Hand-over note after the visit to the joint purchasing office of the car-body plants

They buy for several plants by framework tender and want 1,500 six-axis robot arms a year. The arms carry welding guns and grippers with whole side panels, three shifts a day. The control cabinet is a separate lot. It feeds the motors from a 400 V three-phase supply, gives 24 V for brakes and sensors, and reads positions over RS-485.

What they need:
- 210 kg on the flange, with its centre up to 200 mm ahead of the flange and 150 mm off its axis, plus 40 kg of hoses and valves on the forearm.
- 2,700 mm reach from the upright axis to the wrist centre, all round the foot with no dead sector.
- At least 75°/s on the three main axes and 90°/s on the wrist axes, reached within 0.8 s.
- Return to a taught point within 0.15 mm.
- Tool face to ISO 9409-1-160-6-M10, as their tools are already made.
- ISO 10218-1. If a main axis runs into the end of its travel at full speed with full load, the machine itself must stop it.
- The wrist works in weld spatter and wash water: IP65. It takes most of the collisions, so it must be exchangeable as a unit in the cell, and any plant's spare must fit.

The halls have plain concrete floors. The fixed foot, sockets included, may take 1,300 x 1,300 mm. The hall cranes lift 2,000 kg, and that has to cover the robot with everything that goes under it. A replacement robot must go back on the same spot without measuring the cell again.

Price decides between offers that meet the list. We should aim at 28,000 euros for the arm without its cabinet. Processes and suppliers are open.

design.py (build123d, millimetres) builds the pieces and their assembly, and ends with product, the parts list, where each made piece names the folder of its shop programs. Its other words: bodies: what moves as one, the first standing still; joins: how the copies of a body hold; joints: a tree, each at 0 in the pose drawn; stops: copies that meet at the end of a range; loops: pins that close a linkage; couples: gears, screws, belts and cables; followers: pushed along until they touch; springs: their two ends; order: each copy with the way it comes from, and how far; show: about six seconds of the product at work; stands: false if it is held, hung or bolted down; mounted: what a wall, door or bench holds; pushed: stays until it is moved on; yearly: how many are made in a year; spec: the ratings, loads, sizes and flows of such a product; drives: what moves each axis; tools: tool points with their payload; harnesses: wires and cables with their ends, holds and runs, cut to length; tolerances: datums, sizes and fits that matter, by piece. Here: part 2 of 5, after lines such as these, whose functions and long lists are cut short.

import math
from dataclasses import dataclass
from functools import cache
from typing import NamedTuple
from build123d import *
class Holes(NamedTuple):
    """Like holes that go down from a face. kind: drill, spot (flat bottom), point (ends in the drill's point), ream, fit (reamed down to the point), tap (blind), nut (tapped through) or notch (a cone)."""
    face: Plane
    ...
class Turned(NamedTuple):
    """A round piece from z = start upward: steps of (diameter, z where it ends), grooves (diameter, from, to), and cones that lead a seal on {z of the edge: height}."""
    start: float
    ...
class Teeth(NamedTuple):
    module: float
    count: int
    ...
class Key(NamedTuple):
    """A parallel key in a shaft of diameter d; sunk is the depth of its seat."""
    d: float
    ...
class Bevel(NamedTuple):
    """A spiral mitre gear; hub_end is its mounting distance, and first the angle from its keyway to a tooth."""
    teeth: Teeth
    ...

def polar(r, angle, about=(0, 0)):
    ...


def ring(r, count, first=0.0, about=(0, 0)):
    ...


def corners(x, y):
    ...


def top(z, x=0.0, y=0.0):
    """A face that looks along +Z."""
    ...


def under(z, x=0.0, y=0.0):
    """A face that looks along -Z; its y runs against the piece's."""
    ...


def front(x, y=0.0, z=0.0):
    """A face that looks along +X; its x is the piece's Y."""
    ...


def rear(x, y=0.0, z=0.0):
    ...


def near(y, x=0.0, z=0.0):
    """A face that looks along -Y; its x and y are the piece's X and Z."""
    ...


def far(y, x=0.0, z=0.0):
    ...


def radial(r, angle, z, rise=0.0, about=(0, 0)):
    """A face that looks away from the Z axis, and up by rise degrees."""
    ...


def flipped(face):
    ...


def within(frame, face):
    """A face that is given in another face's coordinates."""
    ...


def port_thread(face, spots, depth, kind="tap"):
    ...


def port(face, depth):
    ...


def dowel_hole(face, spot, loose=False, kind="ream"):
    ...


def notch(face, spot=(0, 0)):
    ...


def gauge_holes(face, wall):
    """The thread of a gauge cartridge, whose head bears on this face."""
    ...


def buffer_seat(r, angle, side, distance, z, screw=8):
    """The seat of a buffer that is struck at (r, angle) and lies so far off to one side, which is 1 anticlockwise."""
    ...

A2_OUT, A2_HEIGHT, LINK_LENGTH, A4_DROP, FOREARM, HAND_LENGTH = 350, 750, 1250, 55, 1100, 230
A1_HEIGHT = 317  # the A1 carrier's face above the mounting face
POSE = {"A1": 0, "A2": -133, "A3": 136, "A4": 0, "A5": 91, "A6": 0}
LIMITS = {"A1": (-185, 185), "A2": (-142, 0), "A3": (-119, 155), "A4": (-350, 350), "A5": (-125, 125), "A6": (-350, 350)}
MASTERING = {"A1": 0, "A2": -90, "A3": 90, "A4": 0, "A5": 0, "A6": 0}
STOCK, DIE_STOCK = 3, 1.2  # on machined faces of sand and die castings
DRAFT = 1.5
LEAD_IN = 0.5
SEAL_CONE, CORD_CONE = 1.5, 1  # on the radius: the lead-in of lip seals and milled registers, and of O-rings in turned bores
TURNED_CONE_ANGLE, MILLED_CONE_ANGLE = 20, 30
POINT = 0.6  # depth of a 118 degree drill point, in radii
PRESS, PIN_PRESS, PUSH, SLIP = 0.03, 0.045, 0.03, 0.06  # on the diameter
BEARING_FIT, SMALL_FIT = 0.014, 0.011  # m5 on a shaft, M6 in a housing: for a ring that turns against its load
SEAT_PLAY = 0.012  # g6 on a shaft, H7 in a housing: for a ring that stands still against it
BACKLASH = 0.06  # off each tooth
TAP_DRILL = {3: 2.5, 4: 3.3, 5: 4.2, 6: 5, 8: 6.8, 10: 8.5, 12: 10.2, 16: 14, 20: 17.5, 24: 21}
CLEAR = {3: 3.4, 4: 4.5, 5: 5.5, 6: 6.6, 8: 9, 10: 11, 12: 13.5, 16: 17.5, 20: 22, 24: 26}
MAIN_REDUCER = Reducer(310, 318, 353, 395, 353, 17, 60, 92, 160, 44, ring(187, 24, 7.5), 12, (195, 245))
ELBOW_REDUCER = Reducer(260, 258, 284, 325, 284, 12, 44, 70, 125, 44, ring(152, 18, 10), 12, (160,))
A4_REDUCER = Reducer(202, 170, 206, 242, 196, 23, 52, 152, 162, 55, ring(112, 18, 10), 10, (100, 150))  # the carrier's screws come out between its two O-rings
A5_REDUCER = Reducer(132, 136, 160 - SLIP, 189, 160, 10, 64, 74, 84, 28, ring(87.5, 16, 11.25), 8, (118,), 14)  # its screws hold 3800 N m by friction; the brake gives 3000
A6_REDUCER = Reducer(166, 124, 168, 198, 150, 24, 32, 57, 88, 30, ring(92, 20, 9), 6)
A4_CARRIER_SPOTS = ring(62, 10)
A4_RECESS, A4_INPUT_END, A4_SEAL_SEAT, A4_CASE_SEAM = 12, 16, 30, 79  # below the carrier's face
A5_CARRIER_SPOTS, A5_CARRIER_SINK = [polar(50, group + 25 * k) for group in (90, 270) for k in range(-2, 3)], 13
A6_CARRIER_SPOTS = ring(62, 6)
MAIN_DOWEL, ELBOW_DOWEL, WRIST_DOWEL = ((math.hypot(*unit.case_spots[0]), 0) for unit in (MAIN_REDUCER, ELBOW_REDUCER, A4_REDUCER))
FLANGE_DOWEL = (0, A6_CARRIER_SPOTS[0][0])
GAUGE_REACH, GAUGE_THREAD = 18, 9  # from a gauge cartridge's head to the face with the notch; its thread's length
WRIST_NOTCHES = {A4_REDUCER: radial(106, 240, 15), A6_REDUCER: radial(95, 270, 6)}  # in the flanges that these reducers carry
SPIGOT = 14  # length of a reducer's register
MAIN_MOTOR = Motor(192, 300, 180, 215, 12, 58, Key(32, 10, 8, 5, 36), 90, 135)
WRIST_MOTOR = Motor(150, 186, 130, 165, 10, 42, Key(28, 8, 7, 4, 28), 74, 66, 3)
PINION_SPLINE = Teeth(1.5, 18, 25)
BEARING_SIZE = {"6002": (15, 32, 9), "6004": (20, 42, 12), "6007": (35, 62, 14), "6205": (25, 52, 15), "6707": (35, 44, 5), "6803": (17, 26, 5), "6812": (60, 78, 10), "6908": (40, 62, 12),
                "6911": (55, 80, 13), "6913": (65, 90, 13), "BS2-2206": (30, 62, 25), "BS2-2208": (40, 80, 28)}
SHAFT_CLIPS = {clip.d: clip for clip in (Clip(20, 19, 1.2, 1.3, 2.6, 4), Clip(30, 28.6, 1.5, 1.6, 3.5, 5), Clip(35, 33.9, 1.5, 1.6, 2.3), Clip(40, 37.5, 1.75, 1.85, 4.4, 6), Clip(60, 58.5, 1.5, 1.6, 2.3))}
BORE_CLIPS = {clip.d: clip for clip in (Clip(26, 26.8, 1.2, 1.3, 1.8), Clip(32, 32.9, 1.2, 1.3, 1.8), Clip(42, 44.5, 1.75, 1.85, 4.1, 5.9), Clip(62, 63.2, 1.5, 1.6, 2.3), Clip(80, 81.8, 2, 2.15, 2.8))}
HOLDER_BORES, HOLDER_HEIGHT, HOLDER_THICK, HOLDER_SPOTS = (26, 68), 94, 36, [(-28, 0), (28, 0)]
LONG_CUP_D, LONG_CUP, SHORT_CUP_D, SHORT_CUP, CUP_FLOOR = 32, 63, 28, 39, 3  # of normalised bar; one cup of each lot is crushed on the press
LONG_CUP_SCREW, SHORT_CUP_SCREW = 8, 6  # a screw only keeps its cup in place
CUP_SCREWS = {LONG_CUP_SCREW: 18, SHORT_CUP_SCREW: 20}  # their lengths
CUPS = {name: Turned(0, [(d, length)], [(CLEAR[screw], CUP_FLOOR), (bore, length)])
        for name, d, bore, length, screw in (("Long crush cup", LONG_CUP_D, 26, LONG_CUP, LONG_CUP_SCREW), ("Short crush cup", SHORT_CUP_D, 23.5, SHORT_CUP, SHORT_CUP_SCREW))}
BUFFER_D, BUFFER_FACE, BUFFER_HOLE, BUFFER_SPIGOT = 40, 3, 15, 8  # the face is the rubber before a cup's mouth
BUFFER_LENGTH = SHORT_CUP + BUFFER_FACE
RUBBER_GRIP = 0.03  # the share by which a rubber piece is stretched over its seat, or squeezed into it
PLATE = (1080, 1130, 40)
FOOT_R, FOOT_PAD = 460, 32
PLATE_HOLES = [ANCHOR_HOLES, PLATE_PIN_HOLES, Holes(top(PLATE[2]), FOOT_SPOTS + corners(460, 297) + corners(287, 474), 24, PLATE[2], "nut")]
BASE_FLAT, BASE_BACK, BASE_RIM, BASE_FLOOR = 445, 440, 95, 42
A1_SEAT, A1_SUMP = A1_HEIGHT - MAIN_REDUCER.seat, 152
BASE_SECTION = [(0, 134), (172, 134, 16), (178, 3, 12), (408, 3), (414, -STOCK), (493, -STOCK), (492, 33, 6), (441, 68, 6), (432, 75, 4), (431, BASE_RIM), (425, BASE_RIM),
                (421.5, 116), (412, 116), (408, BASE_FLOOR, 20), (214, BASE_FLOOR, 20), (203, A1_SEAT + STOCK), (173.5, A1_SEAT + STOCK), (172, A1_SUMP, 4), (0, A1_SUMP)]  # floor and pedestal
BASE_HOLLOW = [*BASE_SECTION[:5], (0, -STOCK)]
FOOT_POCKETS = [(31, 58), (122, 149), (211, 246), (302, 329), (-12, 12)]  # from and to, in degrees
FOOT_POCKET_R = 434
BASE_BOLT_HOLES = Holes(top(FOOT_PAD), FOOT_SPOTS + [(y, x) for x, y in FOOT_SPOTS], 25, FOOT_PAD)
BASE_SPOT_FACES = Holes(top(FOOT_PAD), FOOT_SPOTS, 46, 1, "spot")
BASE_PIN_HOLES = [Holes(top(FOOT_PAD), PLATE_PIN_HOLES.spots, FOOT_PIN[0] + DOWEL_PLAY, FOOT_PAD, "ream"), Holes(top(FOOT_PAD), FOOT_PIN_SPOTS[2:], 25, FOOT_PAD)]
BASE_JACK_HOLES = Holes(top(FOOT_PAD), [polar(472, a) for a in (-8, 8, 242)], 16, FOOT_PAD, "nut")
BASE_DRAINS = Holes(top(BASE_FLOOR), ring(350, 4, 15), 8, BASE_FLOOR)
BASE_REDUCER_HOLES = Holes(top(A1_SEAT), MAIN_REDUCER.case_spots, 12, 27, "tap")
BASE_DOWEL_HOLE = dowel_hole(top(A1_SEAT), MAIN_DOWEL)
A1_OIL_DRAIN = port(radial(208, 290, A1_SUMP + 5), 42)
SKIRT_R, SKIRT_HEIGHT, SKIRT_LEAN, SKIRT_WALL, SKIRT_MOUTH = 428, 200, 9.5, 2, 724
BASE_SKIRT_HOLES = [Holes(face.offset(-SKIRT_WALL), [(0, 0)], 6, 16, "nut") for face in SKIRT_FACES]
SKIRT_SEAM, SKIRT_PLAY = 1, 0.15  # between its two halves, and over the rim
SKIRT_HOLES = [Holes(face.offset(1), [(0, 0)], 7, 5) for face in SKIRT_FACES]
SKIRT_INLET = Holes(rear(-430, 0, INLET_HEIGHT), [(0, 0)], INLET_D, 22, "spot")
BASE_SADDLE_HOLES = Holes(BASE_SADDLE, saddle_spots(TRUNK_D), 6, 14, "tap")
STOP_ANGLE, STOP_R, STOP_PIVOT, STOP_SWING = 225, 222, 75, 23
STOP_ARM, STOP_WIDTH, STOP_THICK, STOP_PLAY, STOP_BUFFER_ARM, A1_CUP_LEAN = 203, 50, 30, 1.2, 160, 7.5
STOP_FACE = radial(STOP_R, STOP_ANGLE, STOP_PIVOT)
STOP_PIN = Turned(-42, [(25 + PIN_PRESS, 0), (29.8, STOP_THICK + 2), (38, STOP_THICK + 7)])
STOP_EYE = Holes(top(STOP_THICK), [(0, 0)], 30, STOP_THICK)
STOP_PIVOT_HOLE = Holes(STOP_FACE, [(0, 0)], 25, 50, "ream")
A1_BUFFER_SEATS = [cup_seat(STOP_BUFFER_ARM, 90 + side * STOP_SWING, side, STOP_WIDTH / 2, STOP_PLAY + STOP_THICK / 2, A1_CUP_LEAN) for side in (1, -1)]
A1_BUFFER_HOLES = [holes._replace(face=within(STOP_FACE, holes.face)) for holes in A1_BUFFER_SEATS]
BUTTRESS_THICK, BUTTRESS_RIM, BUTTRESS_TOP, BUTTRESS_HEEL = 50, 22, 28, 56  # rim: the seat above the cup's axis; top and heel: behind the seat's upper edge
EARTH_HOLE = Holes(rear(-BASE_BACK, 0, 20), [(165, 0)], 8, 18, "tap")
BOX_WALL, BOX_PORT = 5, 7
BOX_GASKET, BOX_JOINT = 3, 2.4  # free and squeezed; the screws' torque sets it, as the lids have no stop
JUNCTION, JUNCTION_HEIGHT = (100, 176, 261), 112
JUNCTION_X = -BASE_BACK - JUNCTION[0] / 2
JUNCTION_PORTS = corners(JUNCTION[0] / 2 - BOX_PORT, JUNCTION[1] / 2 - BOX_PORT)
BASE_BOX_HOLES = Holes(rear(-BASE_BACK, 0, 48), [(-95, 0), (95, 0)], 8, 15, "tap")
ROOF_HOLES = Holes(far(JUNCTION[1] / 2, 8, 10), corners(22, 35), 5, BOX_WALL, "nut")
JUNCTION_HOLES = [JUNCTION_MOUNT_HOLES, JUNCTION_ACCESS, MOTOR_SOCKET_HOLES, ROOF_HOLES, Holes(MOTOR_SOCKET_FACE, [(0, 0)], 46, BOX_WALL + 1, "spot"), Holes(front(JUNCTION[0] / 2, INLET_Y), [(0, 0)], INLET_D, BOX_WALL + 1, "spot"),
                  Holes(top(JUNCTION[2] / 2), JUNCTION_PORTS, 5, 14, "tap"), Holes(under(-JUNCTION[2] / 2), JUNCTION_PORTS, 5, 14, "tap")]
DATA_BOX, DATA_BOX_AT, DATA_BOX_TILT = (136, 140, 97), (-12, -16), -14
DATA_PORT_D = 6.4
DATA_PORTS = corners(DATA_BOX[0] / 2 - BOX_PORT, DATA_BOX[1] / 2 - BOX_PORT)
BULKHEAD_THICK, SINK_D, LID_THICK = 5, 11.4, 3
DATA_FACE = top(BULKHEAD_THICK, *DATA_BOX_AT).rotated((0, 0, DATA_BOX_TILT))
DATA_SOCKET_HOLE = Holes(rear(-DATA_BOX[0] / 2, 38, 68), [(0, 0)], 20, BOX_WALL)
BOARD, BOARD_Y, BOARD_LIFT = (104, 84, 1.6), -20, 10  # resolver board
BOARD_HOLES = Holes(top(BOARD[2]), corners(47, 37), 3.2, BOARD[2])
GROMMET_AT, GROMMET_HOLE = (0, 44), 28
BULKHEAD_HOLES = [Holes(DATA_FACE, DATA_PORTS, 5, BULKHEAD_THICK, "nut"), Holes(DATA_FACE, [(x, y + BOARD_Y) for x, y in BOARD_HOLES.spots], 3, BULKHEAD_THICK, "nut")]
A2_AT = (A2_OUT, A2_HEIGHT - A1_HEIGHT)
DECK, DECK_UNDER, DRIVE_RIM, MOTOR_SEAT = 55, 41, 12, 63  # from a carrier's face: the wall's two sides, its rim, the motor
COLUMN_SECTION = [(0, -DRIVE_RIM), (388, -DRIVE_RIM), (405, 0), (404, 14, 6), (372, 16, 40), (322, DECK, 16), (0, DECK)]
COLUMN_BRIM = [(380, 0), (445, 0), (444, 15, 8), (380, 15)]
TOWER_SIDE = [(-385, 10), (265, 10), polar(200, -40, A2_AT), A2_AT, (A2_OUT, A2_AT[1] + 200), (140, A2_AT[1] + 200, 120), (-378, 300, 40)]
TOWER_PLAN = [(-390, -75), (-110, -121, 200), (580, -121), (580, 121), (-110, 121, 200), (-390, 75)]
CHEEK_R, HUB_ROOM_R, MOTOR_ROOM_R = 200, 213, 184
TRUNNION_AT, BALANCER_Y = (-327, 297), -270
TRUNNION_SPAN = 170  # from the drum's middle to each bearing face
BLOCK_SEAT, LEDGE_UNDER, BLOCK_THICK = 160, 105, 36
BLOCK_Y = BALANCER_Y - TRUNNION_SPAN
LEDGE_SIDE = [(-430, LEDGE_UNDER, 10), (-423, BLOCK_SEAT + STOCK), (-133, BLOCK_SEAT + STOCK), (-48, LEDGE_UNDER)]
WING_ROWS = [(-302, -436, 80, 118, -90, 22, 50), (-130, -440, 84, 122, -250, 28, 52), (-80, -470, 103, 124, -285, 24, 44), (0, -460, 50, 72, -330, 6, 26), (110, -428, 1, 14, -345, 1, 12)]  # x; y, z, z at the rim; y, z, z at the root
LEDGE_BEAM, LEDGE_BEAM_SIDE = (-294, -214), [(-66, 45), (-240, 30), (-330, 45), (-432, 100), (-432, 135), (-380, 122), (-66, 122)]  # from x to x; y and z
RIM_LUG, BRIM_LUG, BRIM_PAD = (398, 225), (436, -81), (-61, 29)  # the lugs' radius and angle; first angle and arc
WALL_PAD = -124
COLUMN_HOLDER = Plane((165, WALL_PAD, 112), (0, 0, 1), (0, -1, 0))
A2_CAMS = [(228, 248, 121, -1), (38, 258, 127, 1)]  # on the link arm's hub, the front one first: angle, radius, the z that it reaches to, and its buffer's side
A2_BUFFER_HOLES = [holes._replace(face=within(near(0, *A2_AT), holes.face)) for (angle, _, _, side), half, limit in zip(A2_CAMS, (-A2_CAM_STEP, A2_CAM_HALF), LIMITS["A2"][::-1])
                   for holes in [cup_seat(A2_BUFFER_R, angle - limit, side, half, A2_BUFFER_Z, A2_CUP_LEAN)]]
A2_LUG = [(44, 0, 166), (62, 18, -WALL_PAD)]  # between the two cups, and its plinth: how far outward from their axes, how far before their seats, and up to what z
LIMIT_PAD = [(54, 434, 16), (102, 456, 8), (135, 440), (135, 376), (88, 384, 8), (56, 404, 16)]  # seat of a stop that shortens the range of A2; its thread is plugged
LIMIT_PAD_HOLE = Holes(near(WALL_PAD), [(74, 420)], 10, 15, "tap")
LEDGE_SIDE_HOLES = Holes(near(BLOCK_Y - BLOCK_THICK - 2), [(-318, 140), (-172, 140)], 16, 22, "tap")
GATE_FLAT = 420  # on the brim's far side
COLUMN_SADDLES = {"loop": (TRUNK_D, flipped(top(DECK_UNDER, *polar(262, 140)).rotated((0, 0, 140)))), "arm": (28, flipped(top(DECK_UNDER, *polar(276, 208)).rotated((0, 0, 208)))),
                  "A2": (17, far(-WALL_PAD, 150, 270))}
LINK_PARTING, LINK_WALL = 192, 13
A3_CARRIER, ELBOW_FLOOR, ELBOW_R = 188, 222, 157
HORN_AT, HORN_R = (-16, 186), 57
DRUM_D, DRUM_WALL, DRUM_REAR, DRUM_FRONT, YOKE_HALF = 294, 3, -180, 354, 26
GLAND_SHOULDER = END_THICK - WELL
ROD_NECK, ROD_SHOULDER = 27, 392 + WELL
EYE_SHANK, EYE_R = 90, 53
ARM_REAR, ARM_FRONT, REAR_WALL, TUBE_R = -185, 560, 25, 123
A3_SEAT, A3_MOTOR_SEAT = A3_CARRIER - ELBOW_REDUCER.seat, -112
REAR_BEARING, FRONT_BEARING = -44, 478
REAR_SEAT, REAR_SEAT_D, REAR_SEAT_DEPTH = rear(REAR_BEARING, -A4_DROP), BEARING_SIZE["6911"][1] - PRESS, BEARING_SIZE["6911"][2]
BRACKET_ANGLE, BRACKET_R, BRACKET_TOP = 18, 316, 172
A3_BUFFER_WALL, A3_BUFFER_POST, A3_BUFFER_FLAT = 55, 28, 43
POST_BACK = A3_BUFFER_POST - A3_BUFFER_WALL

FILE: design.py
ARM_HOLDER = flipped(radial(BRACKET_R, BRACKET_ANGLE, BRACKET_TOP - HOLDER_THICK / 2, about=polar(POST_BACK + 43, BRACKET_ANGLE + 90)))
ARM_HOLDER_HOLES = Holes(flipped(ARM_HOLDER.offset(-18)), HOLDER_SPOTS, 6, 18, "nut")
A3_BUFFER_Z, A3_POST = 154, (46, 54)
A3_BUFFER_HOLES = [Holes(radial(A3_BUFFER_WALL, BRACKET_ANGLE - 90, A3_BUFFER_Z, about=polar(262, BRACKET_ANGLE)), [(0, 0)], SHORT_CUP_SCREW, CUP_SCREWS[SHORT_CUP_SCREW] - 1, "tap"),
                   buffer_seat(205, 64, -1, 64, A3_BUFFER_Z, SHORT_CUP_SCREW)]  # the second, on its post
LINK_LUG_ROOTS = [Plane((met.origin.X, met.origin.Y, LINK_PARTING - 6), met.x_dir, (0, 0, -1)) for holes, limit in zip(A3_BUFFER_HOLES, LIMITS["A3"][::-1])
                  for met in [within(top(0, LINK_LENGTH).rotated((0, 0, -limit)), holes.face.offset(BUFFER_LENGTH))]]  # on the link arm, over the places that the buffers meet
# The second post spreads into the housing before and behind its buffer, and a web ties it to the reducer's boss
POST_FOOT = Plane(A3_BUFFER_HOLES[1].face.origin - (0, 0, A3_BUFFER_Z), A3_BUFFER_HOLES[1].face.x_dir)
POST_WEB_TOP, POST_SEAT_LENGTH = 146, 120
POST_WEB_SIDE = [(-80, 0), (120, 0), (120, 100), (62, 116, 20), (50, POST_WEB_TOP), (4, POST_WEB_TOP), (-12, 116, 20), (-80, 108)]  # behind the buffer's seat, and z
POST_WEB_PLAN = [(-22, 2), (48, -60), (80, -60), (80, 40), (25, 82, 6), (-22, 46)]  # toward A3, and behind the seat
BRACKET_GUSSET = [(300, 30), (385, 50), (335, 82, 10), (310, 82)]
ARM_CLAMP = under(-TUBE_R, -130, 125).rotated((0, 0, 90))
ARM_CLAMP_HOLES = Holes(ARM_CLAMP, HOLDER_SPOTS, 6, 15, "tap")
PINION_SEAL, CARRIER_SEAL = (35, 47, 7), (48, 62, 8)

# drive pinions, z = 0 on the motor's flange
PINION_END = {"main": MOTOR_SEAT + 62, "elbow": A3_CARRIER - ELBOW_REDUCER.length - A3_MOTOR_SEAT + 42}
PINION_TEETH, PINION_KEYWAY_END = 28, MAIN_MOTOR.shaft - 6
PINIONS = {"main": Turned(6, [(CARRIER_SEAL[0], 76), (30, PINION_END["main"])], [(MAIN_MOTOR.key.d + 0.02, MAIN_MOTOR.shaft), (9, PINION_END["main"])],
                          [(23, PINION_END["main"] - PINION_TEETH - 15, PINION_END["main"] - PINION_TEETH)], cones={76: SEAL_CONE}),
           "elbow": Turned(6, [(46, 70), (PINION_SEAL[0], 174), (30, PINION_END["elbow"])], [(MAIN_MOTOR.key.d + 0.02, MAIN_MOTOR.shaft), (9, PINION_END["main"]), (14, PINION_END["elbow"])],
                           [(23, PINION_END["elbow"] - PINION_TEETH - 15, PINION_END["elbow"] - PINION_TEETH)], cones={174: SEAL_CONE})}

# belts and the three drive shafts, z measured along the A4 line from A3
PULLEY_TEETH, PULLEY_D, PULLEY_FLANGE, BELT_WIDTH = 36, 90.3, 98, 20
GROOVE_DEPTH, GROOVE_ROOT, GROOVE_FLANK, GROOVE_TIP = 3.6, 2.63, 7, 1  # HTD 8M to ISO 13050: depth, root radius, flank angle, tip radius
BELT_LANE = {"A4": (-85, -61), "A5": (-114, -90)}
OUTER_KEY, MIDDLE_KEY, INNER_KEY = Key(55, 8, 5, 2.5, 18), Key(35, 8, 5, 2.5, 18), Key(18, 5, 5, 3, 14)
OUTER_SPLINE, MIDDLE_SPLINE, INNER_SPLINE = Teeth(2, 24, 25), PINION_SPLINE, Teeth(1, 13, 25)
SPLINE_LENGTH = {"A4": 32, "A5": 26, "A6": 20}  # behind the wrist's spigot they enter one after another, greased, as each motor is turned
SHAFT_END = {"A4": 535, "A5": 497, "A6": 450}
# Each shaft is located at its rear end and has a floating bearing beside its spline. The inner one would whirl at 6500 rpm, and runs at 3420
PULLEY_BEARING, MIDDLE_BEARING, INNER_BEARING = -80, 488, 404
OUTER_SHAFT = Turned(-65, [(55 + BEARING_FIT, REAR_BEARING + REAR_SEAT_DEPTH), (65, FRONT_BEARING), (60 + BEARING_FIT, 493), (59, SHAFT_END["A4"])], [(43, MIDDLE_BEARING - 4), (44 + PUSH, SHAFT_END["A4"])],
                     [SHAFT_CLIPS[60].groove(FRONT_BEARING + BEARING_SIZE["6812"][2])])
MIDDLE_SHAFT = Turned(-114, [(35 + BEARING_FIT, PULLEY_BEARING + BEARING_SIZE["6007"][2]), (40, MIDDLE_BEARING - 4), (38, MIDDLE_BEARING), (35 + SMALL_FIT, SHAFT_END["A5"])],
                      [(24, INNER_BEARING), (26 - BEARING_FIT, INNER_BEARING + 9), (26.5, SHAFT_END["A5"])],
                      [SHAFT_CLIPS[35].groove(MIDDLE_BEARING + BEARING_SIZE["6707"][2])], [BORE_CLIPS[26].groove(INNER_BEARING + BEARING_SIZE["6803"][2])])
INNER_SHAFT = Turned(-141, [(18 + PRESS, -117), (20, INNER_BEARING - 4), (17 - PUSH, 416), (INNER_SPLINE.tip_d, SHAFT_END["A6"])], [], [(10.4, 418, SHAFT_END["A6"] - SPLINE_LENGTH["A6"])])  # it comes out rearward with its motor
KEY_AT = {"outer": -54, "middle": -100.5, "inner": -130, "wrist middle": -246, "wrist inner": -215.5, "bevel": 25.5, "large bevel": 44.5, "gear": 123.5}
SHAFT_PULLEYS = {"A4": Turned(BELT_LANE["A4"][0], [(PULLEY_D, BELT_LANE["A4"][1]), (PULLEY_FLANGE, -58), (74, -50), (64, REAR_BEARING)],
                              [(62 - BEARING_FIT, MIDDLE_SHAFT.outside[0][1]), (55 - PRESS, REAR_BEARING)], [], [BORE_CLIPS[62].groove(PULLEY_BEARING, -1)]),
                 "A5": Turned(BELT_LANE["A5"][0], [(PULLEY_D, BELT_LANE["A5"][1]), (PULLEY_FLANGE, -87.5), (44, PULLEY_BEARING)], [(35 - PRESS, PULLEY_BEARING)])}
PULLEY_WEB, PULLEY_KEYWAY_END = ARM_REAR + WRIST_MOTOR.shaft + 8, ARM_REAR + WRIST_MOTOR.shaft - 3
MOTOR_PULLEYS = {axis: Turned(ARM_REAR + 6, [(48, z0 - 3), (PULLEY_FLANGE, z0), (PULLEY_D, z1)], [(WRIST_MOTOR.key.d + 0.02, ARM_REAR + WRIST_MOTOR.shaft), (CLEAR[8], PULLEY_WEB), (32, z1)])
                 for axis, (z0, z1) in BELT_LANE.items()}

# ---------------------------------------------------------------- wrist: origin in its centre; round pieces have z along their axis from there
WRIST_REAR, A4_FACE, FORK_REAR = ARM_FRONT - FOREARM, -330, -310
WRIST_SPIGOT, WRIST_PILOT, INPUT_WALL = 196, 40, WRIST_REAR - 6
INPUT_HOUSING = Turned(WRIST_REAR - WRIST_PILOT, [(WRIST_SPIGOT - 0.4, INPUT_WALL), (WRIST_SPIGOT - SLIP, WRIST_REAR), (244, A4_FACE - A4_REDUCER.seat)],
                       [(178, INPUT_WALL), (72, WRIST_REAR + 8), (184, A4_FACE - A4_REDUCER.length - 2), (A4_REDUCER.spigot_d, A4_FACE - A4_REDUCER.seat)], bore_cones={A4_FACE - A4_REDUCER.seat: CORD_CONE})
INPUT_HOUSING_HOLES = Holes(top(A4_FACE - A4_REDUCER.seat), A4_REDUCER.case_spots, CLEAR[10], A4_FACE - A4_REDUCER.seat - WRIST_REAR)
HOUSING_DOWEL_HOLES = [dowel_hole(INPUT_HOUSING_HOLES.face, WRIST_DOWEL, kind="fit"), dowel_hole(under(WRIST_REAR), WRIST_DOWEL, loose=True, kind="fit")]
HOUSING_PORTS = [holes for angle in (200, 340) for holes in port(radial(INPUT_HOUSING.outside[-1][0] / 2, angle, WRIST_REAR + 27), 32)]
# A shaft seal closes each turning way out of a gear room: at both ends of the A4 input, round each wrist shaft, and between hand and fork
INPUT_SEAL, MIDDLE_SEAL, INNER_SEAL, HAND_SEAL = (A4_REDUCER.input_d, 72, 8), (45, 62, 8), (20, 28, 6), (75, 95, 10)
FORK_SPIGOT, FORK_SPIGOT_LENGTH, FORK_THROAT = 150, 10, 114
FORK_FLANGE = Turned(A4_FACE - A4_RECESS + 1, [(90 - SLIP, A4_FACE), (176, FORK_REAR - 10), (212, FORK_REAR), (FORK_SPIGOT - SLIP, FORK_REAR + FORK_SPIGOT_LENGTH), (78, -257)],
                     [(62 + SEAT_PLAY, -318), (57, -269), (62 + SEAT_PLAY, -257)])
FORK_SPOTS = ring(97, 24, 7.5)
FORK_FLANGE_HOLES = [Holes(under(FORK_REAR - 10), FORK_SPOTS, CLEAR[8], 10), Holes(under(A4_FACE), A4_CARRIER_SPOTS, 10, 21, "tap"), notch(within(top(A4_FACE), WRIST_NOTCHES[A4_REDUCER]))]
# gearing inside the fork
# It runs in fluid grease; the fork flange is set on liquid gasket. At full speed the spur teeth run at 6.4 m/s, the ground spiral bevels at 13 and 8 m/s
SPUR_PINION, SPUR_IDLER, SPUR_WHEEL = Teeth(2, 18), Teeth(2, 69), Teeth(2, 34)
SHAFT_TURN = 180 / SPUR_PINION.count  # the cross shafts stand half a tooth round, and the A6 shafts with them
IDLER_X = -SPUR_WHEEL.pitch_r - SPUR_IDLER.pitch_r
CROSS_X = IDLER_X - SPUR_IDLER.pitch_r - SPUR_PINION.pitch_r
GEAR_HUB, GEAR_LANE, AXLE_END = 114, (119, 133), 137
CLIP_GROOVE = SHAFT_CLIPS[20].groove(GEAR_LANE[1])
GEAR_KEY, HOLLOW_KEY, LARGE_KEY, SMALL_KEY = (Key(d, 5, 5, 3, 14) for d in (20, 40, 30, 15))
SPUR_GEARS = {teeth: Turned(GEAR_HUB, [(27, GEAR_LANE[0]), (teeth.tip_d, GEAR_LANE[1])], [(GEAR_KEY.d, GEAR_LANE[1])]) for teeth in (SPUR_PINION, SPUR_WHEEL)}
IDLER = Turned(GEAR_LANE[0], [(SPUR_IDLER.tip_d, GEAR_LANE[1]), (54, AXLE_END)], [(38, GEAR_LANE[0] + 2), (42 - BEARING_FIT, AXLE_END)], [], [BORE_CLIPS[42].groove(GEAR_LANE[1])])
LARGE_MITRE, SMALL_MITRE, SPIRAL = Teeth(2.5, 32), Teeth(2.5, 18), 35
BEVELS = {"Large bevel gear, left hand": Bevel(LARGE_MITRE, 12, 52, 66, HOLLOW_KEY, -1), "Large bevel gear, right hand": Bevel(LARGE_MITRE, 12, 42, 54, LARGE_KEY, 1, 180 / LARGE_MITRE.count - SHAFT_TURN),
          "Small bevel gear, left hand": Bevel(SMALL_MITRE, 9, 26, 35, SMALL_KEY, -1), "Small bevel gear, right hand": Bevel(SMALL_MITRE, 9, 26, 35, SMALL_KEY, 1)}
SHIM, SHIM_OUTSIDE = 1, {15: 21, 30: 42, 40: 50}  # DIN 988: one behind each bevel gear, picked for 0.1 of backlash
FORK_GAP, GEAR_FLOOR, A5_SEAT, IDLER_SEAT, FORK_HALF = 78, 90, 96, 110, 122
IDLER_AXLE = Turned(FORK_GAP, [(20 + PIN_PRESS, IDLER_SEAT), (26, GEAR_LANE[0] + 2), (20 - SEAT_PLAY, AXLE_END)], [], [CLIP_GROOVE])
HAND_BEARING, CROSS_BEARING = (52, 65), 59
CARTRIDGE = Turned(HAND_BEARING[0], [(65 + BEARING_FIT, HAND_BEARING[1]), (HAND_SEAL[0], FORK_GAP), (90 - SLIP, GEAR_FLOOR), (122, GEAR_FLOOR + 8), (56, GEAR_HUB)],
                   [(46, CROSS_BEARING - 1), (42 + SEAT_PLAY, 71), (36, GEAR_HUB - 12), (42 + SEAT_PLAY, GEAR_HUB)], [(85, 82, 86)], cones={HAND_BEARING[1]: SEAL_CONE})
SPACERS = {name: Turned(z0, [(outside, z1)], [(inside, z1)]) for name, inside, outside, (*_, (_, z0), (_, z1), _) in (("Cartridge spacer", 21, 25, CARTRIDGE.inside), ("Flange spacer", 41, 45, FORK_FLANGE.inside))}  # between the inner rings
CARTRIDGE_SPOTS = ring(53, 4, 45)
CARTRIDGE_HOLES = Holes(top(GEAR_FLOOR + 8), CARTRIDGE_SPOTS, CLEAR[6], 8)
CROSS_SHAFTS = {"large": Turned(35, [(30 + PRESS, 55), (38, 57), (25, CROSS_BEARING), (20 + SMALL_FIT, AXLE_END)], [], [CLIP_GROOVE]),
                "small": Turned(16, [(15 + BEARING_FIT, 36), (25, CROSS_BEARING), (20 + SMALL_FIT, AXLE_END)], [], [CLIP_GROOVE])}
WRIST_MIDDLE_START, WRIST_INNER_START = (SHAFT_END[axis] - FOREARM - SPLINE_LENGTH[axis] for axis in ("A5", "A6"))
NOSE_BEARING, INNER_SEAL_AT, MIDDLE_LAND = -235, -246, A4_FACE - 14
SEAL_SLEEVE = Turned(INNER_SEAL_AT - 1, [(INNER_SEAL[0], NOSE_BEARING)], [(15 - BEARING_FIT, NOSE_BEARING)], cones={NOSE_BEARING: SEAL_CONE})
# The bevel gear, pressed on over the seat of the nose bearing, closes it by 0.02
WRIST_MIDDLE_SHAFT = Turned(WRIST_MIDDLE_START, [(30, WRIST_MIDDLE_START + 42), (32, MIDDLE_LAND), (MIDDLE_SEAL[0], A4_FACE), (40 + BEARING_FIT, -222)],
                            [(19, SEAL_SLEEVE.start - 2), (23, INNER_SEAL_AT), (INNER_SEAL[1], NOSE_BEARING), (32 + SEAT_PLAY, -222)],
                            [(23, WRIST_MIDDLE_START + SPLINE_LENGTH["A5"], WRIST_MIDDLE_START + 41)], [BORE_CLIPS[32].groove(NOSE_BEARING + BEARING_SIZE["6002"][2])], {MIDDLE_LAND: SEAL_CONE})
WRIST_INNER_SHAFT = Turned(WRIST_INNER_START, [(20, WRIST_INNER_START + 36), (17.5, SEAL_SLEEVE.start), (15 + SMALL_FIT, CROSS_X - 16)])
INNER_SOCKET = Holes(under(WRIST_INNER_START), [(0, 0)], 11.5, SPLINE_LENGTH["A6"] + 8)
CHEEK_FRONT_R, CHEEK_REAR_R, CHEEK_RIM = 100, 87, 15
FORK_NECK = [(0, FORK_REAR - STOCK), (106, FORK_REAR - STOCK), (106, -285, 100), (88, -195), (0, -195)]
FORK_SLOT = [(-222, -125), (-136, -20, 50), (-136, 20, 50), (-222, 125), (120, 125), (120, -125)]
COVER_SPOTS = [polar(CHEEK_FRONT_R - 8.5, a) for a in range(-90, 91, 45)] + [polar(CHEEK_REAR_R - 8.5, a, (CROSS_X, 0)) for a in range(90, 271, 45)] + [
    (CROSS_X * k / 3, side * (CHEEK_FRONT_R - 8.5 - (CHEEK_FRONT_R - CHEEK_REAR_R) * k / 3)) for k in (1, 2) for side in (1, -1)]
COVER_HEIGHT, COVER_SHOULDER, COVER_SLOPE = 24, 13, 18
COVER_GRIP, COVER_WALL, COVER_RECESS, GASKET, GASKET_HOLE = 8, 4, 17, 0.5, 6
COVER_HOLES = Holes(top(COVER_GRIP), COVER_SPOTS, CLEAR[5], COVER_GRIP)
COVER_PLUG_HOLE = port_thread(top(COVER_HEIGHT - 3), [(-28, 0)], 7, "nut")
FORK_SIDES = {"A5": top(0), "A6": under(0)}
FORK_COVER_HOLES = {axis: Holes(face.offset(FORK_HALF), COVER_SPOTS, 5, 14, "tap") for axis, face in FORK_SIDES.items()}
FORK_CROSS_HOLES = {axis: Holes(face.offset(GEAR_FLOOR), ring(53, 4, 45, (CROSS_X, 0)), 6, 14, "tap") for axis, face in FORK_SIDES.items()}
FORK_AXIS_HOLES = {"A5": Holes(top(A5_SEAT), A5_REDUCER.case_spots, 8, A5_SEAT - FORK_GAP, "nut"), "A6": Holes(under(-GEAR_FLOOR), CARTRIDGE_SPOTS, 6, GEAR_FLOOR - FORK_GAP, "nut")}
FORK_EAR_SEATS = Holes(top(FORK_HALF), A5_REDUCER.case_spots, A5_REDUCER.ears + 2, FORK_HALF - A5_SEAT, "spot")
FORK_AXIS_SEATS = {"A5": (A5_REDUCER.spigot_d, 170, A5_SEAT), "A6": (90, 124, GEAR_FLOOR)}  # bore, and the face round it with its height
FORK_IDLER_HOLES = {axis: [Holes(face.offset(IDLER_SEAT + STOCK), [(IDLER_X, 0)], 35, STOCK, "spot"), Holes(face.offset(IDLER_SEAT), [(IDLER_X, 0)], 20, IDLER_SEAT - FORK_GAP + 1, "ream")] for axis, face in FORK_SIDES.items()}
FORK_PORTS = [holes for angle in (195, 345) for holes in port(within(front(0), radial(94, angle, -232)).offset(3), 54)]  # filler and drain of the bevel gears' room
FORK_PAD, FORK_PAD_TOP = (24, 78, 5, -290), 110
FORK_PAD_HOLES = Holes(top(FORK_PAD_TOP, FORK_PAD[3]), [(0, -30), (0, 30)], 3, 8, "tap")
A5_BUMPER = (30, 15)  # sunk in the fork's crotch, where the rim of the A6 reducer meets it
A5_BUMPER_HOLES = [buffer_seat(158, limit, side, A6_REDUCER.flange_d / 2 + A5_BUMPER[1] + 0.5, 0)._replace(depth=12) for limit, side in zip(LIMITS["A5"], (-1, 1))]
A5_BUMPER_SEATS = [Holes(holes.face.offset(A5_BUMPER[1]), [(0, 0)], A5_BUMPER[0] + 4, A5_BUMPER[1], "spot") for holes in A5_BUMPER_HOLES]
FORK_DRAINS = {axis: Holes(face.offset(GEAR_FLOOR + STOCK), [(-95, -42), (-95, 42)], 8, GEAR_FLOOR + STOCK - FORK_GAP, "nut") for axis, face in FORK_SIDES.items()}
FORK_REAR_HOLES = Holes(rear(FORK_REAR), FORK_SPOTS, 8, 17, "tap")

# swivel housing and tool flange: X along A6
SWIVEL_R, SWIVEL_HALF, A5_CARRIER, A6_FACE = 89, 76, 32, 200
A6_SEAT = A6_FACE - A6_REDUCER.seat
SWIVEL_HEAD = [(0, 30), (72, 30), (73, 99, 24), (100, 129, 20), (100, A6_SEAT + STOCK), (0, A6_SEAT + STOCK)]
HAND_SWEEP = [(76, 95), (103, 122), (103, HAND_LENGTH)]  # what the fork leaves free for the hand
SWIVEL_A5_BORE = [(A5_REDUCER.carrier_d, A5_CARRIER + 8), (A5_REDUCER.spigot_d + 4, SWIVEL_HALF)]
SWIVEL_BEARING_BORE = [(56, 46), (82, HAND_BEARING[0]), (90 - BEARING_FIT, SWIVEL_HALF - HAND_SEAL[2]), (HAND_SEAL[1], SWIVEL_HALF)]
SWIVEL_A6_BORE = [(50, 56), (52 - BEARING_FIT, 76), (60, 110), (A6_REDUCER.spigot_d, A6_SEAT)]
SWIVEL_A6_CONE = {A6_SEAT: CORD_CONE}
SWIVEL_HOLES = [Holes(top(A5_CARRIER), A5_CARRIER_SPOTS, 12, 22, "tap"), Holes(front(A6_SEAT), A6_REDUCER.case_spots, 6, 12, "tap")]
SWIVEL_PORTS = port(rear(-SWIVEL_R - 1, 0, -22), 65)
SWIVEL_BOSSES, SWIVEL_BOSS_TOP = [(128, -32), (128, 32)], 93
A5_NOTCH_R = 80
SWIVEL_NOTCH = notch(under(-SWIVEL_HALF), polar(A5_NOTCH_R, -MASTERING["A5"]))
FORK_GAUGE = radial(A5_NOTCH_R, 0, -SWIVEL_HALF, -40).offset(GAUGE_REACH)
FORK_GAUGE_SEAT, FORK_GAUGE_HOLES = Holes(FORK_GAUGE.offset(20), [(0, 0)], 20, 20, "spot"), gauge_holes(FORK_GAUGE, 22)  # the seat takes a 13 mm socket
FLANGE_REAR = 195
GUARD_RING = Turned(177, [(184, FLANGE_REAR)], [(A6_REDUCER.carrier_d - SLIP - PRESS, FLANGE_REAR)])
# Tool face to ISO 9409-1-160-6-M10: 200 h8 outside, 100 H7 recess, six M10 and a 10 H7 pin hole on a 160 circle
TOOL_FLANGE = Turned(FLANGE_REAR, [(190, HAND_LENGTH - 12), (200, HAND_LENGTH)], [(A6_REDUCER.carrier_d, A6_FACE), (60, HAND_LENGTH - 8), (100, HAND_LENGTH)])
TOOL_FLANGE_HOLES = [Holes(top(HAND_LENGTH), A6_CARRIER_SPOTS, CLEAR[12], HAND_LENGTH - A6_FACE), Holes(top(HAND_LENGTH), A6_CARRIER_SPOTS, 20, 13, "spot"),
                     Holes(top(HAND_LENGTH), ring(80, 6, 30), 10, HAND_LENGTH - FLANGE_REAR, "nut"), Holes(top(HAND_LENGTH), [(80, 0)], 10, 12, "ream")]
TOOL_FLANGE_MARKS = [dowel_hole(under(A6_FACE, *FLANGE_DOWEL), (0, 0), loose=True, kind="fit"), notch(within(top(A6_FACE), WRIST_NOTCHES[A6_REDUCER]))]

# ---------------------------------------------------------------- where the links stand
BASE = Pos(0, 0, PLATE[2])
BOXES = BASE * near(0, JUNCTION_X, JUNCTION_HEIGHT).location
BULKHEAD_AT = BOXES * Pos(0, 0, JUNCTION[2] / 2 + BOX_JOINT)
DATA = BULKHEAD_AT * DATA_FACE.location
DATA_SHELL = DATA * Pos(0, 0, BOX_JOINT)
COLUMN = BASE * Pos(0, 0, A1_HEIGHT)
LINK = COLUMN * near(0, *A2_AT).location * Rot(0, 0, -POSE["A2"])
ARM = LINK * Pos(LINK_LENGTH, 0, 0) * Rot(0, 0, -POSE["A3"])
SHAFTS = ARM * front(0, -A4_DROP).location
WRIST = ARM * Pos(FOREARM, -A4_DROP, 0)
WRIST_AXIS = WRIST * front(0).location
HAND = WRIST * Rot(0, 0, -POSE["A5"])
HAND_AXIS = HAND * front(0).location
TRUNNION = COLUMN * near(BALANCER_Y, *TRUNNION_AT).location
REACH = (TRUNNION.inverse() * LINK * Pos(*HORN_AT, -BALANCER_Y)).position  # from the trunnions to the pin in the horn
BALANCER = TRUNNION * Rot(0, 0, math.degrees(math.atan2(REACH.Y, REACH.X)))
DRUM = BALANCER * front(0).location
EYE = BALANCER * Pos(REACH.length, 0, 0)
ROD_START = REACH.length - EYE_SHANK - ROD_SHOULDER

BELLOWS_LENGTH = math.floor(REACH.length) - EYE_SHANK - DRUM_FRONT - GLAND_SHOULDER


# ================================================================ features that many pieces share
CUT = Mode.SUBTRACT
STANDING, HANGING = (Align.CENTER, Align.CENTER, Align.MIN), (Align.CENTER, Align.CENTER, Align.MAX)


def outline(points):
    """A sketch through corners (x, y) or (x, y, radius)."""
    flat = [p[:2] for p in points]
    clockwise = sum(a[0] * b[1] - b[0] * a[1] for a, b in zip(flat, flat[1:] + flat[:1])) < 0
    with BuildSketch() as sketch:
        Polygon(*(flat[::-1] if clockwise else flat), align=None)
        for x, y, radius in (p for p in points if len(p) == 3):
            fillet(sketch.vertices().sort_by_distance((x, y, 0))[0], radius)
    return sketch.sketch


def oblong(length, width, radius=0.0, x=0.0, y=0.0):
    return outline([(x + u, y + v, radius)[:3 if radius else 2] for u, v in corners(length / 2, width / 2)])


def prism(shape, face, height, taper=0.0, mode=Mode.ADD):
    """Extrudes a sketch or a list of corners from a face."""
    sketch = face * (outline(shape) if isinstance(shape, list) else shape)
    return extrude(sketch, abs(height), dir=face.z_dir * math.copysign(1, height), taper=taper, mode=mode)


def spin(points, face=Plane.XY, mode=Mode.ADD, arc=360.0):
    """Revolves a section of (r, z) corners about a face's normal."""
    return revolve(Plane(face.origin, face.x_dir, -face.y_dir) * outline(points), Axis(face.origin, face.z_dir), arc, mode=mode)


def disc(d, z0, z1, face=Plane.XY, mode=Mode.ADD, spots=((0, 0),), taper=0.0):
    """Round bosses or holes from z0 to z1; with a taper they narrow toward z1."""
    start = face.offset(z0) if z1 > z0 else flipped(face.offset(z0))
    with Locations(start), Locations(*[(x, y if z1 > z0 else -y) for x, y in spots]):
        if taper:
            Cone(d / 2, d / 2 - abs(z1 - z0) * math.tan(math.radians(taper)), abs(z1 - z0), align=STANDING, mode=mode)
        else:
            Cylinder(d / 2, abs(z1 - z0), align=STANDING, mode=mode)


def pilot_depth(holes):
    """How deep the drill's full diameter goes under a blind thread or a reamed hole."""
    return holes.depth + (2 * holes.pitch if holes.kind == "tap" else 1)


def drill(*sets):
    tools = []
    for holes in sets:
        sizes = [(holes.d, holes.depth)]
        if holes.kind in ("tap", "ream"):
            sizes.append((holes.tap_drill if holes.kind == "tap" else ream_drill(holes.d), pilot_depth(holes)))
        steps = [p for k, (d, depth) in enumerate(sizes) for p in ((d / 2, 0, -sizes[k - 1][1] * k), (d / 2, 0, -depth))]
        if holes.kind == "notch":
            steps = [(holes.d / 2, 0, 0), (1, 0, 1 - holes.d / 2), (1, 0, -holes.depth)]
        if holes.kind == "fit":
            steps.append((ream_drill(holes.d) / 2, 0, -holes.depth))
        r, _, floor = steps[-1]
        tool = Solid.revolve(Face(Wire.make_polygon([(0, 0, 0), *steps, (0, 0, floor - POINT * r * (holes.kind in ("point", "fit")))])), 360, Axis.Z)
        tools += [holes.face.location * Pos(x, y) * tool for x, y in holes.spots]
    add(tools, mode=CUT)


def ream_drill(d):
    return round(d - (0.2 if d <= 13 else 0.5), 1)


def stepped(start, steps, inside=False, cones=(), angle=TURNED_CONE_ANGLE, lead=LEAD_IN):
    """The (r, z) line along steps, with a lead-in on every edge that stands out; a step too low for a shoulder is all lead-in."""
    def lead_in(rise, z):
        if z in cones:
            height = min(rise, cones[z])
            return height, height / math.tan(math.radians(angle))
        height = rise if rise < 0.7 else min(lead, rise / 2)
        return height, height

    way, line = -1 if inside else 1, []
    for k, (d, end) in enumerate(steps):
        r, begin = d / 2, steps[k - 1][1] if k else start
        rises = [way * (d - steps[n][0]) / 2 if 0 <= n < len(steps) else r for n in (k - 1, k + 1)]
        (before, run_in), (after, run_out) = map(lead_in, rises, (begin, end))
        line += [(r - way * before, begin), (r, begin + run_in)] if before > 0 else [(r, begin)]
        line += [(r, end - run_out), (r - way * after, end)] if after > 0 else [(r, end)]
    return [p for k, p in enumerate(line) if not k or math.dist(p, line[k - 1]) > 1e-6]


def turn(shape):
    """Revolves a Turned shape."""
    bore = stepped(shape.start, shape.inside, True, shape.bore_cones) if shape.inside else [(0, shape.start), (0, shape.outside[-1][1])]
    spin(stepped(shape.start, shape.outside, False, shape.cones) + bore[::-1])
    for d, z0, z1 in shape.grooves:
        spin([(d / 2, z0), (d, z0), (d, z1), (d / 2, z1)], mode=CUT)
    for groove in shape.bore_grooves:
        disc(*groove, mode=CUT)


def bore(face, start, steps, cones=(), angle=TURNED_CONE_ANGLE):
    """A blind stepped bore that widens toward its mouth."""
    spin([(0, start), (steps[0][0] / 2, start), *stepped(start, steps, True, cones, angle)[2:], (0, steps[-1][1])], face, CUT)


def seat(face, d, depth, sealed=False):
    """A register with a lead-in, down from a machined face; sealed, if an O-ring enters it."""
    bore(face, -depth, [(d, 0)], {0: SEAL_CONE} if sealed else (), MILLED_CONE_ANGLE)


def keyway(key, z0, z1):
    prism([(0, -key.width / 2), (key.roof, -key.width / 2), (key.roof, key.width / 2), (0, key.width / 2)], top(z0), z1 - z0, mode=CUT)


def key_shape(key, z, mode=Mode.ADD):
    """A key on the +X side of a shaft, or with CUT its seat."""
    with BuildSketch() as sketch:
        SlotOverall(key.length, key.width, rotation=90)
    prism(sketch.sketch, front(key.floor, 0, z), key.height, mode=mode)


def half_tooth(teeth, r, thinner):
    """Half the angle, in degrees, that an involute tooth spans at radius r."""
    alpha = math.radians(teeth.angle)
    at_r = math.acos(min(1.0, teeth.pitch_r * math.cos(alpha) / r))
    return math.degrees((math.pi * teeth.module / 2 - thinner) / (2 * teeth.pitch_r) + math.tan(alpha) - alpha - math.tan(at_r) + at_r)


def cut_teeth(teeth, z0, z1):
    """Cuts involute gaps into a blank."""
    root, tip = teeth.pitch_r - 1.25 * teeth.module, teeth.tip_d / 2 + 0.05
    foot = max(root, teeth.pitch_r * math.cos(math.radians(teeth.angle)))
    flank = lambda r, side: polar(r, side * (180 / teeth.count - half_tooth(teeth, r, BACKLASH)))
    with BuildSketch() as gap:
        with BuildLine():
            for side in (1, -1):
                ThreePointArc(flank(foot, side), flank((foot + tip) / 2, side), flank(tip, side))
            Polyline(flank(tip, 1), (tip + 1, 0), flank(tip, -1))
            Polyline(*dict.fromkeys([flank(foot, 1), flank(root, 1), flank(root, -1), flank(foot, -1)]))
        make_face()
    with BuildSketch() as gaps, PolarLocations(0, teeth.count, 180 / teeth.count):
        add(gap.sketch)
    prism(gaps.sketch, top(z0), z1 - z0, mode=CUT)


def socket_outline(teeth):
    """The corners of the broached socket that takes a spline."""
    radii = (teeth.pitch_r - 0.9 * teeth.module, teeth.pitch_r, teeth.pitch_r + 1.15 * teeth.module)
    side = [(r, half_tooth(teeth, r, -0.06 * teeth.module)) for r in radii]
    return [polar(r, 360 * k / teeth.count + way * a) for k in range(teeth.count) for way in (-1, 1) for r, a in side[::-way]]


def section(x, y0, y1, z0, z1, radius, crown, parting):
    """A casting's outline across X: drafted sides, round edges and a crowned top."""
    edges, middle = [], (y0 + y1) / 2
    for way, high, rise in ((1, z1 - parting, crown), (-1, parting - z0, min(crown, 1))):
        tall = min(radius, 0.98 * (high - rise) - 0.5)
        wall = high - rise - tall
        slope = math.tan(math.radians(DRAFT))
        half = (y1 - y0) / 2
        shoulder = half - wall * slope
        flat = shoulder - radius
        pull = 0.5523
        corner = [(shoulder, wall), (shoulder - pull * tall * slope, wall + pull * tall), (flat + pull * radius, high - rise - pull * radius * min(2 * rise / flat, rise / 30)), (flat, high - rise)]
        right = [[(half, 0), (shoulder, wall)], corner]
        left = [[(-u, v) for u, v in curve[::-1]] for curve in right[::-1]]
        for curve in (*right, [(flat, high - rise), (0, high + rise), (-flat, high - rise)], *left):
            edges.append(Edge.make_bezier(*[Vector(x, middle + way * u, parting + way * v) for u, v in curve]))
    return Wire(edges)


def flowing(rows, parting, step=45):
    """A smooth solid through rows (x, y0, y1, z0, z1, edge radius, crown), lofted at even steps on curves that don't overshoot."""
    rates = [[(v - u) / (b[0] - a[0]) for u, v in zip(a, b)] for a, b in zip(rows, rows[1:])]
    slopes = [rates[0], *([2 * p * q / (p + q) if p * q > 0 else 0 for p, q in zip(a, b)] for a, b in zip(rates, rates[1:])), rates[-1]]
    count, wires = round((rows[-1][0] - rows[0][0]) / step), []
    for i in range(count + 1):
        x = rows[0][0] + (rows[-1][0] - rows[0][0]) * i / count
        k = max(n for n, row in enumerate(rows[:-1]) if row[0] <= x)
        h = rows[k + 1][0] - rows[k][0]
        t = (x - rows[k][0]) / h
        row = [(1 + 2 * t) * (1 - t) ** 2 * a + t * (1 - t) ** 2 * h * p + t * t * (3 - 2 * t) * b + t * t * (t - 1) * h * q for a, b, p, q in zip(rows[k], rows[k + 1], slopes[k], slopes[k + 1])]
        wires.append(section(*row, parting))
    return Solid.make_loft(wires)


# ================================================================ base
def make_floor_plate():
    with BuildPart() as plate:
        Box(*PLATE, align=STANDING)
        drill(*PLATE_HOLES)
    return plate.part


@cache
def stop_abutments():
    """The boss of the trailing stop's pin, and on each side a buttress behind its buffer."""
    floor, plan = BASE_FLOOR - 1 - STOP_PIVOT, top(BASE_FLOOR - 1).rotated((0, 0, STOP_ANGLE))
    x, y, middle = A1_BUFFER_SEATS[1].face.from_local_coords((-BUTTRESS_RIM, 0))
    toe = x - (y - floor) * math.tan(math.radians(STOP_SWING + A1_CUP_LEAN))
    with BuildPart() as posts:
        for side in (1, -1):
            prism([(side * u, v) for u, v in ((toe, floor), (x + BUTTRESS_HEEL, floor), (x + BUTTRESS_TOP, y), (x, y))], STOP_FACE.offset(-20), 80)
        prism(oblong(BUTTRESS_THICK, 500, x=STOP_R + middle), plan, 200, 1, Mode.INTERSECT)
        prism(oblong(40.6, 60, 6, x=STOP_R - 20), plan, 70, 1)
    return posts.part


@cache
def base_casting():
    with BuildPart() as base:
        spin(BASE_SECTION)
        prism(oblong(1100, 2 * BASE_FLAT, x=550 - BASE_BACK - STOCK), top(-STOCK), 300, 1, Mode.INTERSECT)
        for first, last in FOOT_POCKETS:
            with BuildSketch(mode=Mode.PRIVATE) as pocket:
                SlotArc(Edge.make_circle(FOOT_POCKET_R + 40, start_angle=first + 3, end_angle=last - 3), 80)
            prism(pocket.sketch, top(FOOT_PAD), 50, -2, CUT)
        add(stop_abutments())
        spin(BASE_HOLLOW, mode=CUT)
    return base.part


def make_base_frame():
    with BuildPart() as base:
        add(base_casting())
        disc(1000, -STOCK, 0, mode=CUT)
        disc(420, A1_SEAT, A1_SEAT + STOCK, mode=CUT)
        seat(top(A1_SEAT), MAIN_REDUCER.spigot_d, SPIGOT + 2, sealed=True)
        prism(oblong(600, 200), rear(-BASE_BACK), 10, mode=CUT)
        drill(BASE_BOLT_HOLES, BASE_SPOT_FACES, *BASE_PIN_HOLES, BASE_JACK_HOLES, BASE_DRAINS, BASE_REDUCER_HOLES, BASE_DOWEL_HOLE, *A1_OIL_DRAIN, BASE_BOX_HOLES, BASE_SADDLE_HOLES,
              STOP_PIVOT_HOLE, *A1_BUFFER_HOLES, EARTH_HOLE, *BASE_SKIRT_HOLES)
    return base.part


def skirt_radius(z):
    return SKIRT_R - (z - BASE_RIM) * math.tan(math.radians(SKIRT_LEAN))


def make_near_skirt():
    """Each half comes off sideways and lays the cable loop open."""
    low, high = BASE_RIM + SKIRT_PLAY, BASE_RIM + SKIRT_HEIGHT
    across, up = polar(SKIRT_WALL, SKIRT_LEAN)
    with BuildPart() as skirt:
        spin([(skirt_radius(low), low), (skirt_radius(high), high, 3 * SKIRT_WALL + 1), (SKIRT_MOUTH / 2, high), (SKIRT_MOUTH / 2, high - SKIRT_WALL),
              (skirt_radius(high - SKIRT_WALL + up) - across, high - SKIRT_WALL, 2 * SKIRT_WALL + 1), (skirt_radius(low + up) - across, low)])
        split(bisect_by=near(-SKIRT_SEAM / 2))
        drill(*SKIRT_HOLES, SKIRT_INLET)
    return skirt.part


def make_far_skirt():
    with BuildPart() as skirt:
        add(make_near_skirt())
        mirror(about=Plane.XZ, mode=Mode.REPLACE)
    return skirt.part


def trailing_stop_outline():
    half = STOP_WIDTH / 2
    return outline([(-half, -half, half - 1), (half, -half, half - 1), (half, STOP_ARM, 6), (-half, STOP_ARM, 6)])


def make_trailing_stop():
    """The column's lug tips it against one buffer or the other, so that A1 can pass 180 degrees."""
    with BuildPart() as stop:
        prism(trailing_stop_outline(), top(0), STOP_THICK)
        drill(STOP_EYE)
    return stop.part


def box_section(size, port_d):
    """An extruded enclosure with a screw port in each corner."""
    x, y, notch = size[0] / 2 - BOX_WALL, size[1] / 2 - BOX_WALL, 9
    quarter = [(x, y - notch, 2), (x - notch, y - notch, 5), (x - notch, y, 2)]
    with BuildSketch() as sketch:
        RectangleRounded(size[0], size[1], BOX_PORT)
        add(outline([(u * i, v * j, r) for i, j in corners(1, 1) for u, v, r in quarter[::i * j]]), mode=CUT)
        with Locations(*corners(size[0] / 2 - BOX_PORT, size[1] / 2 - BOX_PORT)):
            Circle(port_d / 2, mode=CUT)
    return sketch.sketch


def make_junction_box():
    with BuildPart() as box:
        prism(box_section(JUNCTION, TAP_DRILL[5]), top(-JUNCTION[2] / 2), JUNCTION[2])
        drill(*JUNCTION_HOLES)
    return box.part


def make_resolver_box():
    with BuildPart() as box:
        prism(box_section(DATA_BOX, DATA_PORT_D), top(0), DATA_BOX[2])
        drill(DATA_SOCKET_HOLE)
    return box.part


def box_gasket(size):
    with BuildPart() as gasket:
        prism(box_section(size, DATA_PORT_D), top(0), BOX_GASKET)
    return gasket.part


def make_junction_gasket():
    return box_gasket(JUNCTION)


def make_resolver_gasket():
    return box_gasket(DATA_BOX)


def lid(size, ports):
    with BuildPart() as plate:
        prism(oblong(size[0], size[1], BOX_PORT), top(0), LID_THICK)
        drill(Holes(top(LID_THICK), ports, CLEAR[5], LID_THICK))
    return plate.part


def make_junction_lid():
    return lid(JUNCTION, JUNCTION_PORTS)


def make_resolver_lid():
    return lid(DATA_BOX, DATA_PORTS)


def make_blanking_plate():
    return lid((62, 90), ROOF_HOLES.spots)


def make_box_roof():
    """Covers the gap between junction box and skirt; its origin is the middle of its screws."""
    x, y = -JUNCTION_X - ROOF_HOLES.face.origin.X, ROOF_HOLES.face.origin.Z
    with BuildPart() as roof:
        prism(oblong(150, JUNCTION[2], 4, x - BASE_BACK - JUNCTION[0] + 75, y), top(0), LID_THICK)
        disc(2 * round(skirt_radius(JUNCTION_HEIGHT + JUNCTION[1] / 2)) + 4, 0, LID_THICK, mode=CUT, spots=[(x, y)])
        drill(Holes(top(LID_THICK), ROOF_HOLES.spots, CLEAR[5], LID_THICK))
    return roof.part


def bulkhead_outline():
    with BuildSketch() as sketch:
        RectangleRounded(JUNCTION[0], JUNCTION[1], BOX_PORT)
        with Locations(Location(DATA_BOX_AT, DATA_BOX_TILT)):
            RectangleRounded(DATA_BOX[0], DATA_BOX[1], BOX_PORT)
            with Locations(GROMMET_AT):
                Circle(GROMMET_HOLE / 2, mode=CUT)
    return sketch.sketch


def make_box_bulkhead():
    with BuildPart() as plate:
        prism(bulkhead_outline(), top(0), BULKHEAD_THICK)
        with Locations(top(BULKHEAD_THICK)), Locations(*JUNCTION_PORTS):
            CounterSinkHole(CLEAR[5] / 2, SINK_D / 2, counter_sink_angle=90)
        drill(*BULKHEAD_HOLES)
    return plate.part


def make_resolver_board():
    with BuildPart() as board:
        Box(*BOARD, align=STANDING)
        drill(BOARD_HOLES)
    return board.part


def make_long_crush_cup():
    return turned(CUPS["Long crush cup"])


def make_short_crush_cup():
    return turned(CUPS["Short crush cup"])


def make_buffer():
    """A boot over the short cup, whose mouth is z = 0. The key for the cup's screw passes through its hole."""
    grip = (1 - RUBBER_GRIP) * SHORT_CUP_D / 2
    with BuildPart() as buffer:
        spin([(grip, -SHORT_CUP), (BUFFER_D / 2, -SHORT_CUP), (BUFFER_D / 2 - 0.8, BUFFER_FACE, 3), (BUFFER_HOLE / 2, BUFFER_FACE), (BUFFER_HOLE / 2, 0), (grip, 0)])
    return buffer.part


def make_buffer_block():
    """A pad with a spigot that sticks in the long cup, whose mouth is z = 0."""
    grip = (1 + RUBBER_GRIP) * CUPS["Long crush cup"].inside[-1][0] / 2
    with BuildPart() as block:
        spin([(BUFFER_HOLE / 2, -BUFFER_SPIGOT), (grip, -BUFFER_SPIGOT, 1.5), (grip, 0), (LONG_CUP_D / 2, 0), (LONG_CUP_D / 2, BUFFER_FACE, 0.5), (BUFFER_HOLE / 2, BUFFER_FACE)])
    return block.part


def make_stop_pin():
    return turned(STOP_PIN)


# ================================================================ rotating column
@cache
def column_tower():
    with BuildPart() as tower:
        with BuildSketch(mode=Mode.PRIVATE) as side:
            add(outline(TOWER_SIDE))
            with Locations(A2_AT):
                Circle(CHEEK_R)
        prism(side.sketch, near(130), 260)
        prism(TOWER_PLAN, top(0), 700, 1, Mode.INTERSECT)
    return tower.part


@cache
def column_body():
    with BuildPart() as column:
        spin(COLUMN_SECTION)
        spin(COLUMN_BRIM, top(0).rotated((0, 0, -84)), arc=168)
        prism(oblong(1000, 1000, y=GATE_FLAT + STOCK - 500), top(-DRIVE_RIM), 100, 1, Mode.INTERSECT)
        add(column_tower())
        x, z = TRUNNION_AT
        prism([(x - 54, 12), (x + 54, 12), (x + 46, z + 48, 44), (x - 46, z + 48, 44)], near(-58), -58 - BALANCER_Y - TRUNNION_SPAN + STOCK)
        loft([front(x) * outline([(y0, z0), (y0 + 1, z1, 6), (y1, z3), (y1, z2)]) for x, y0, z0, z1, y1, z2, z3 in WING_ROWS], ruled=True)
        prism(LEDGE_SIDE, near(BLOCK_Y + 12), BLOCK_THICK + 12)
        prism(oblong(84, 44, 8), COLUMN_HOLDER.offset(-14), 14 + STOCK)
        prism(oblong(58, 36, 8), COLUMN_SADDLES["A2"][1], -12)
        prism(oblong(110, 60, 6), far(-WALL_PAD, -20, 110), -12)  # pad for the rating plate
        prism(LEDGE_BEAM_SIDE, front(LEDGE_BEAM[0]), LEDGE_BEAM[1] - LEDGE_BEAM[0])
        for spot in LEDGE_SIDE_HOLES.spots:
            prism(oblong(46, 38, 10, *spot), LEDGE_SIDE_HOLES.face, -4)
        prism(oblong(44, 50, 8, x=RIM_LUG[0]), top(0).rotated((0, 0, RIM_LUG[1])), 36, 8)
        spin([(385, 10), (438, 10), (436, 17.5), (385, 17.5)], top(0).rotated((0, 0, BRIM_PAD[0])), arc=BRIM_PAD[1])
        disc(40, 0, 13, spots=[polar(*BRIM_LUG)], taper=8)
        prism(LIMIT_PAD, LIMIT_PAD_HOLE.face, -16)
        for outer, before, high in A2_LUG:
            lug = [holes.face.from_local_coords((side * out, 0, before)) for holes, (*_, side) in zip(A2_BUFFER_HOLES, A2_CAMS) for out in (-LONG_CUP_D / 2 - 2, outer)[::-side]]
            prism([(p.X, p.Z, 2 + before / 3) for p in lug], near(WALL_PAD + 16), high + WALL_PAD + 16)
    return column.part
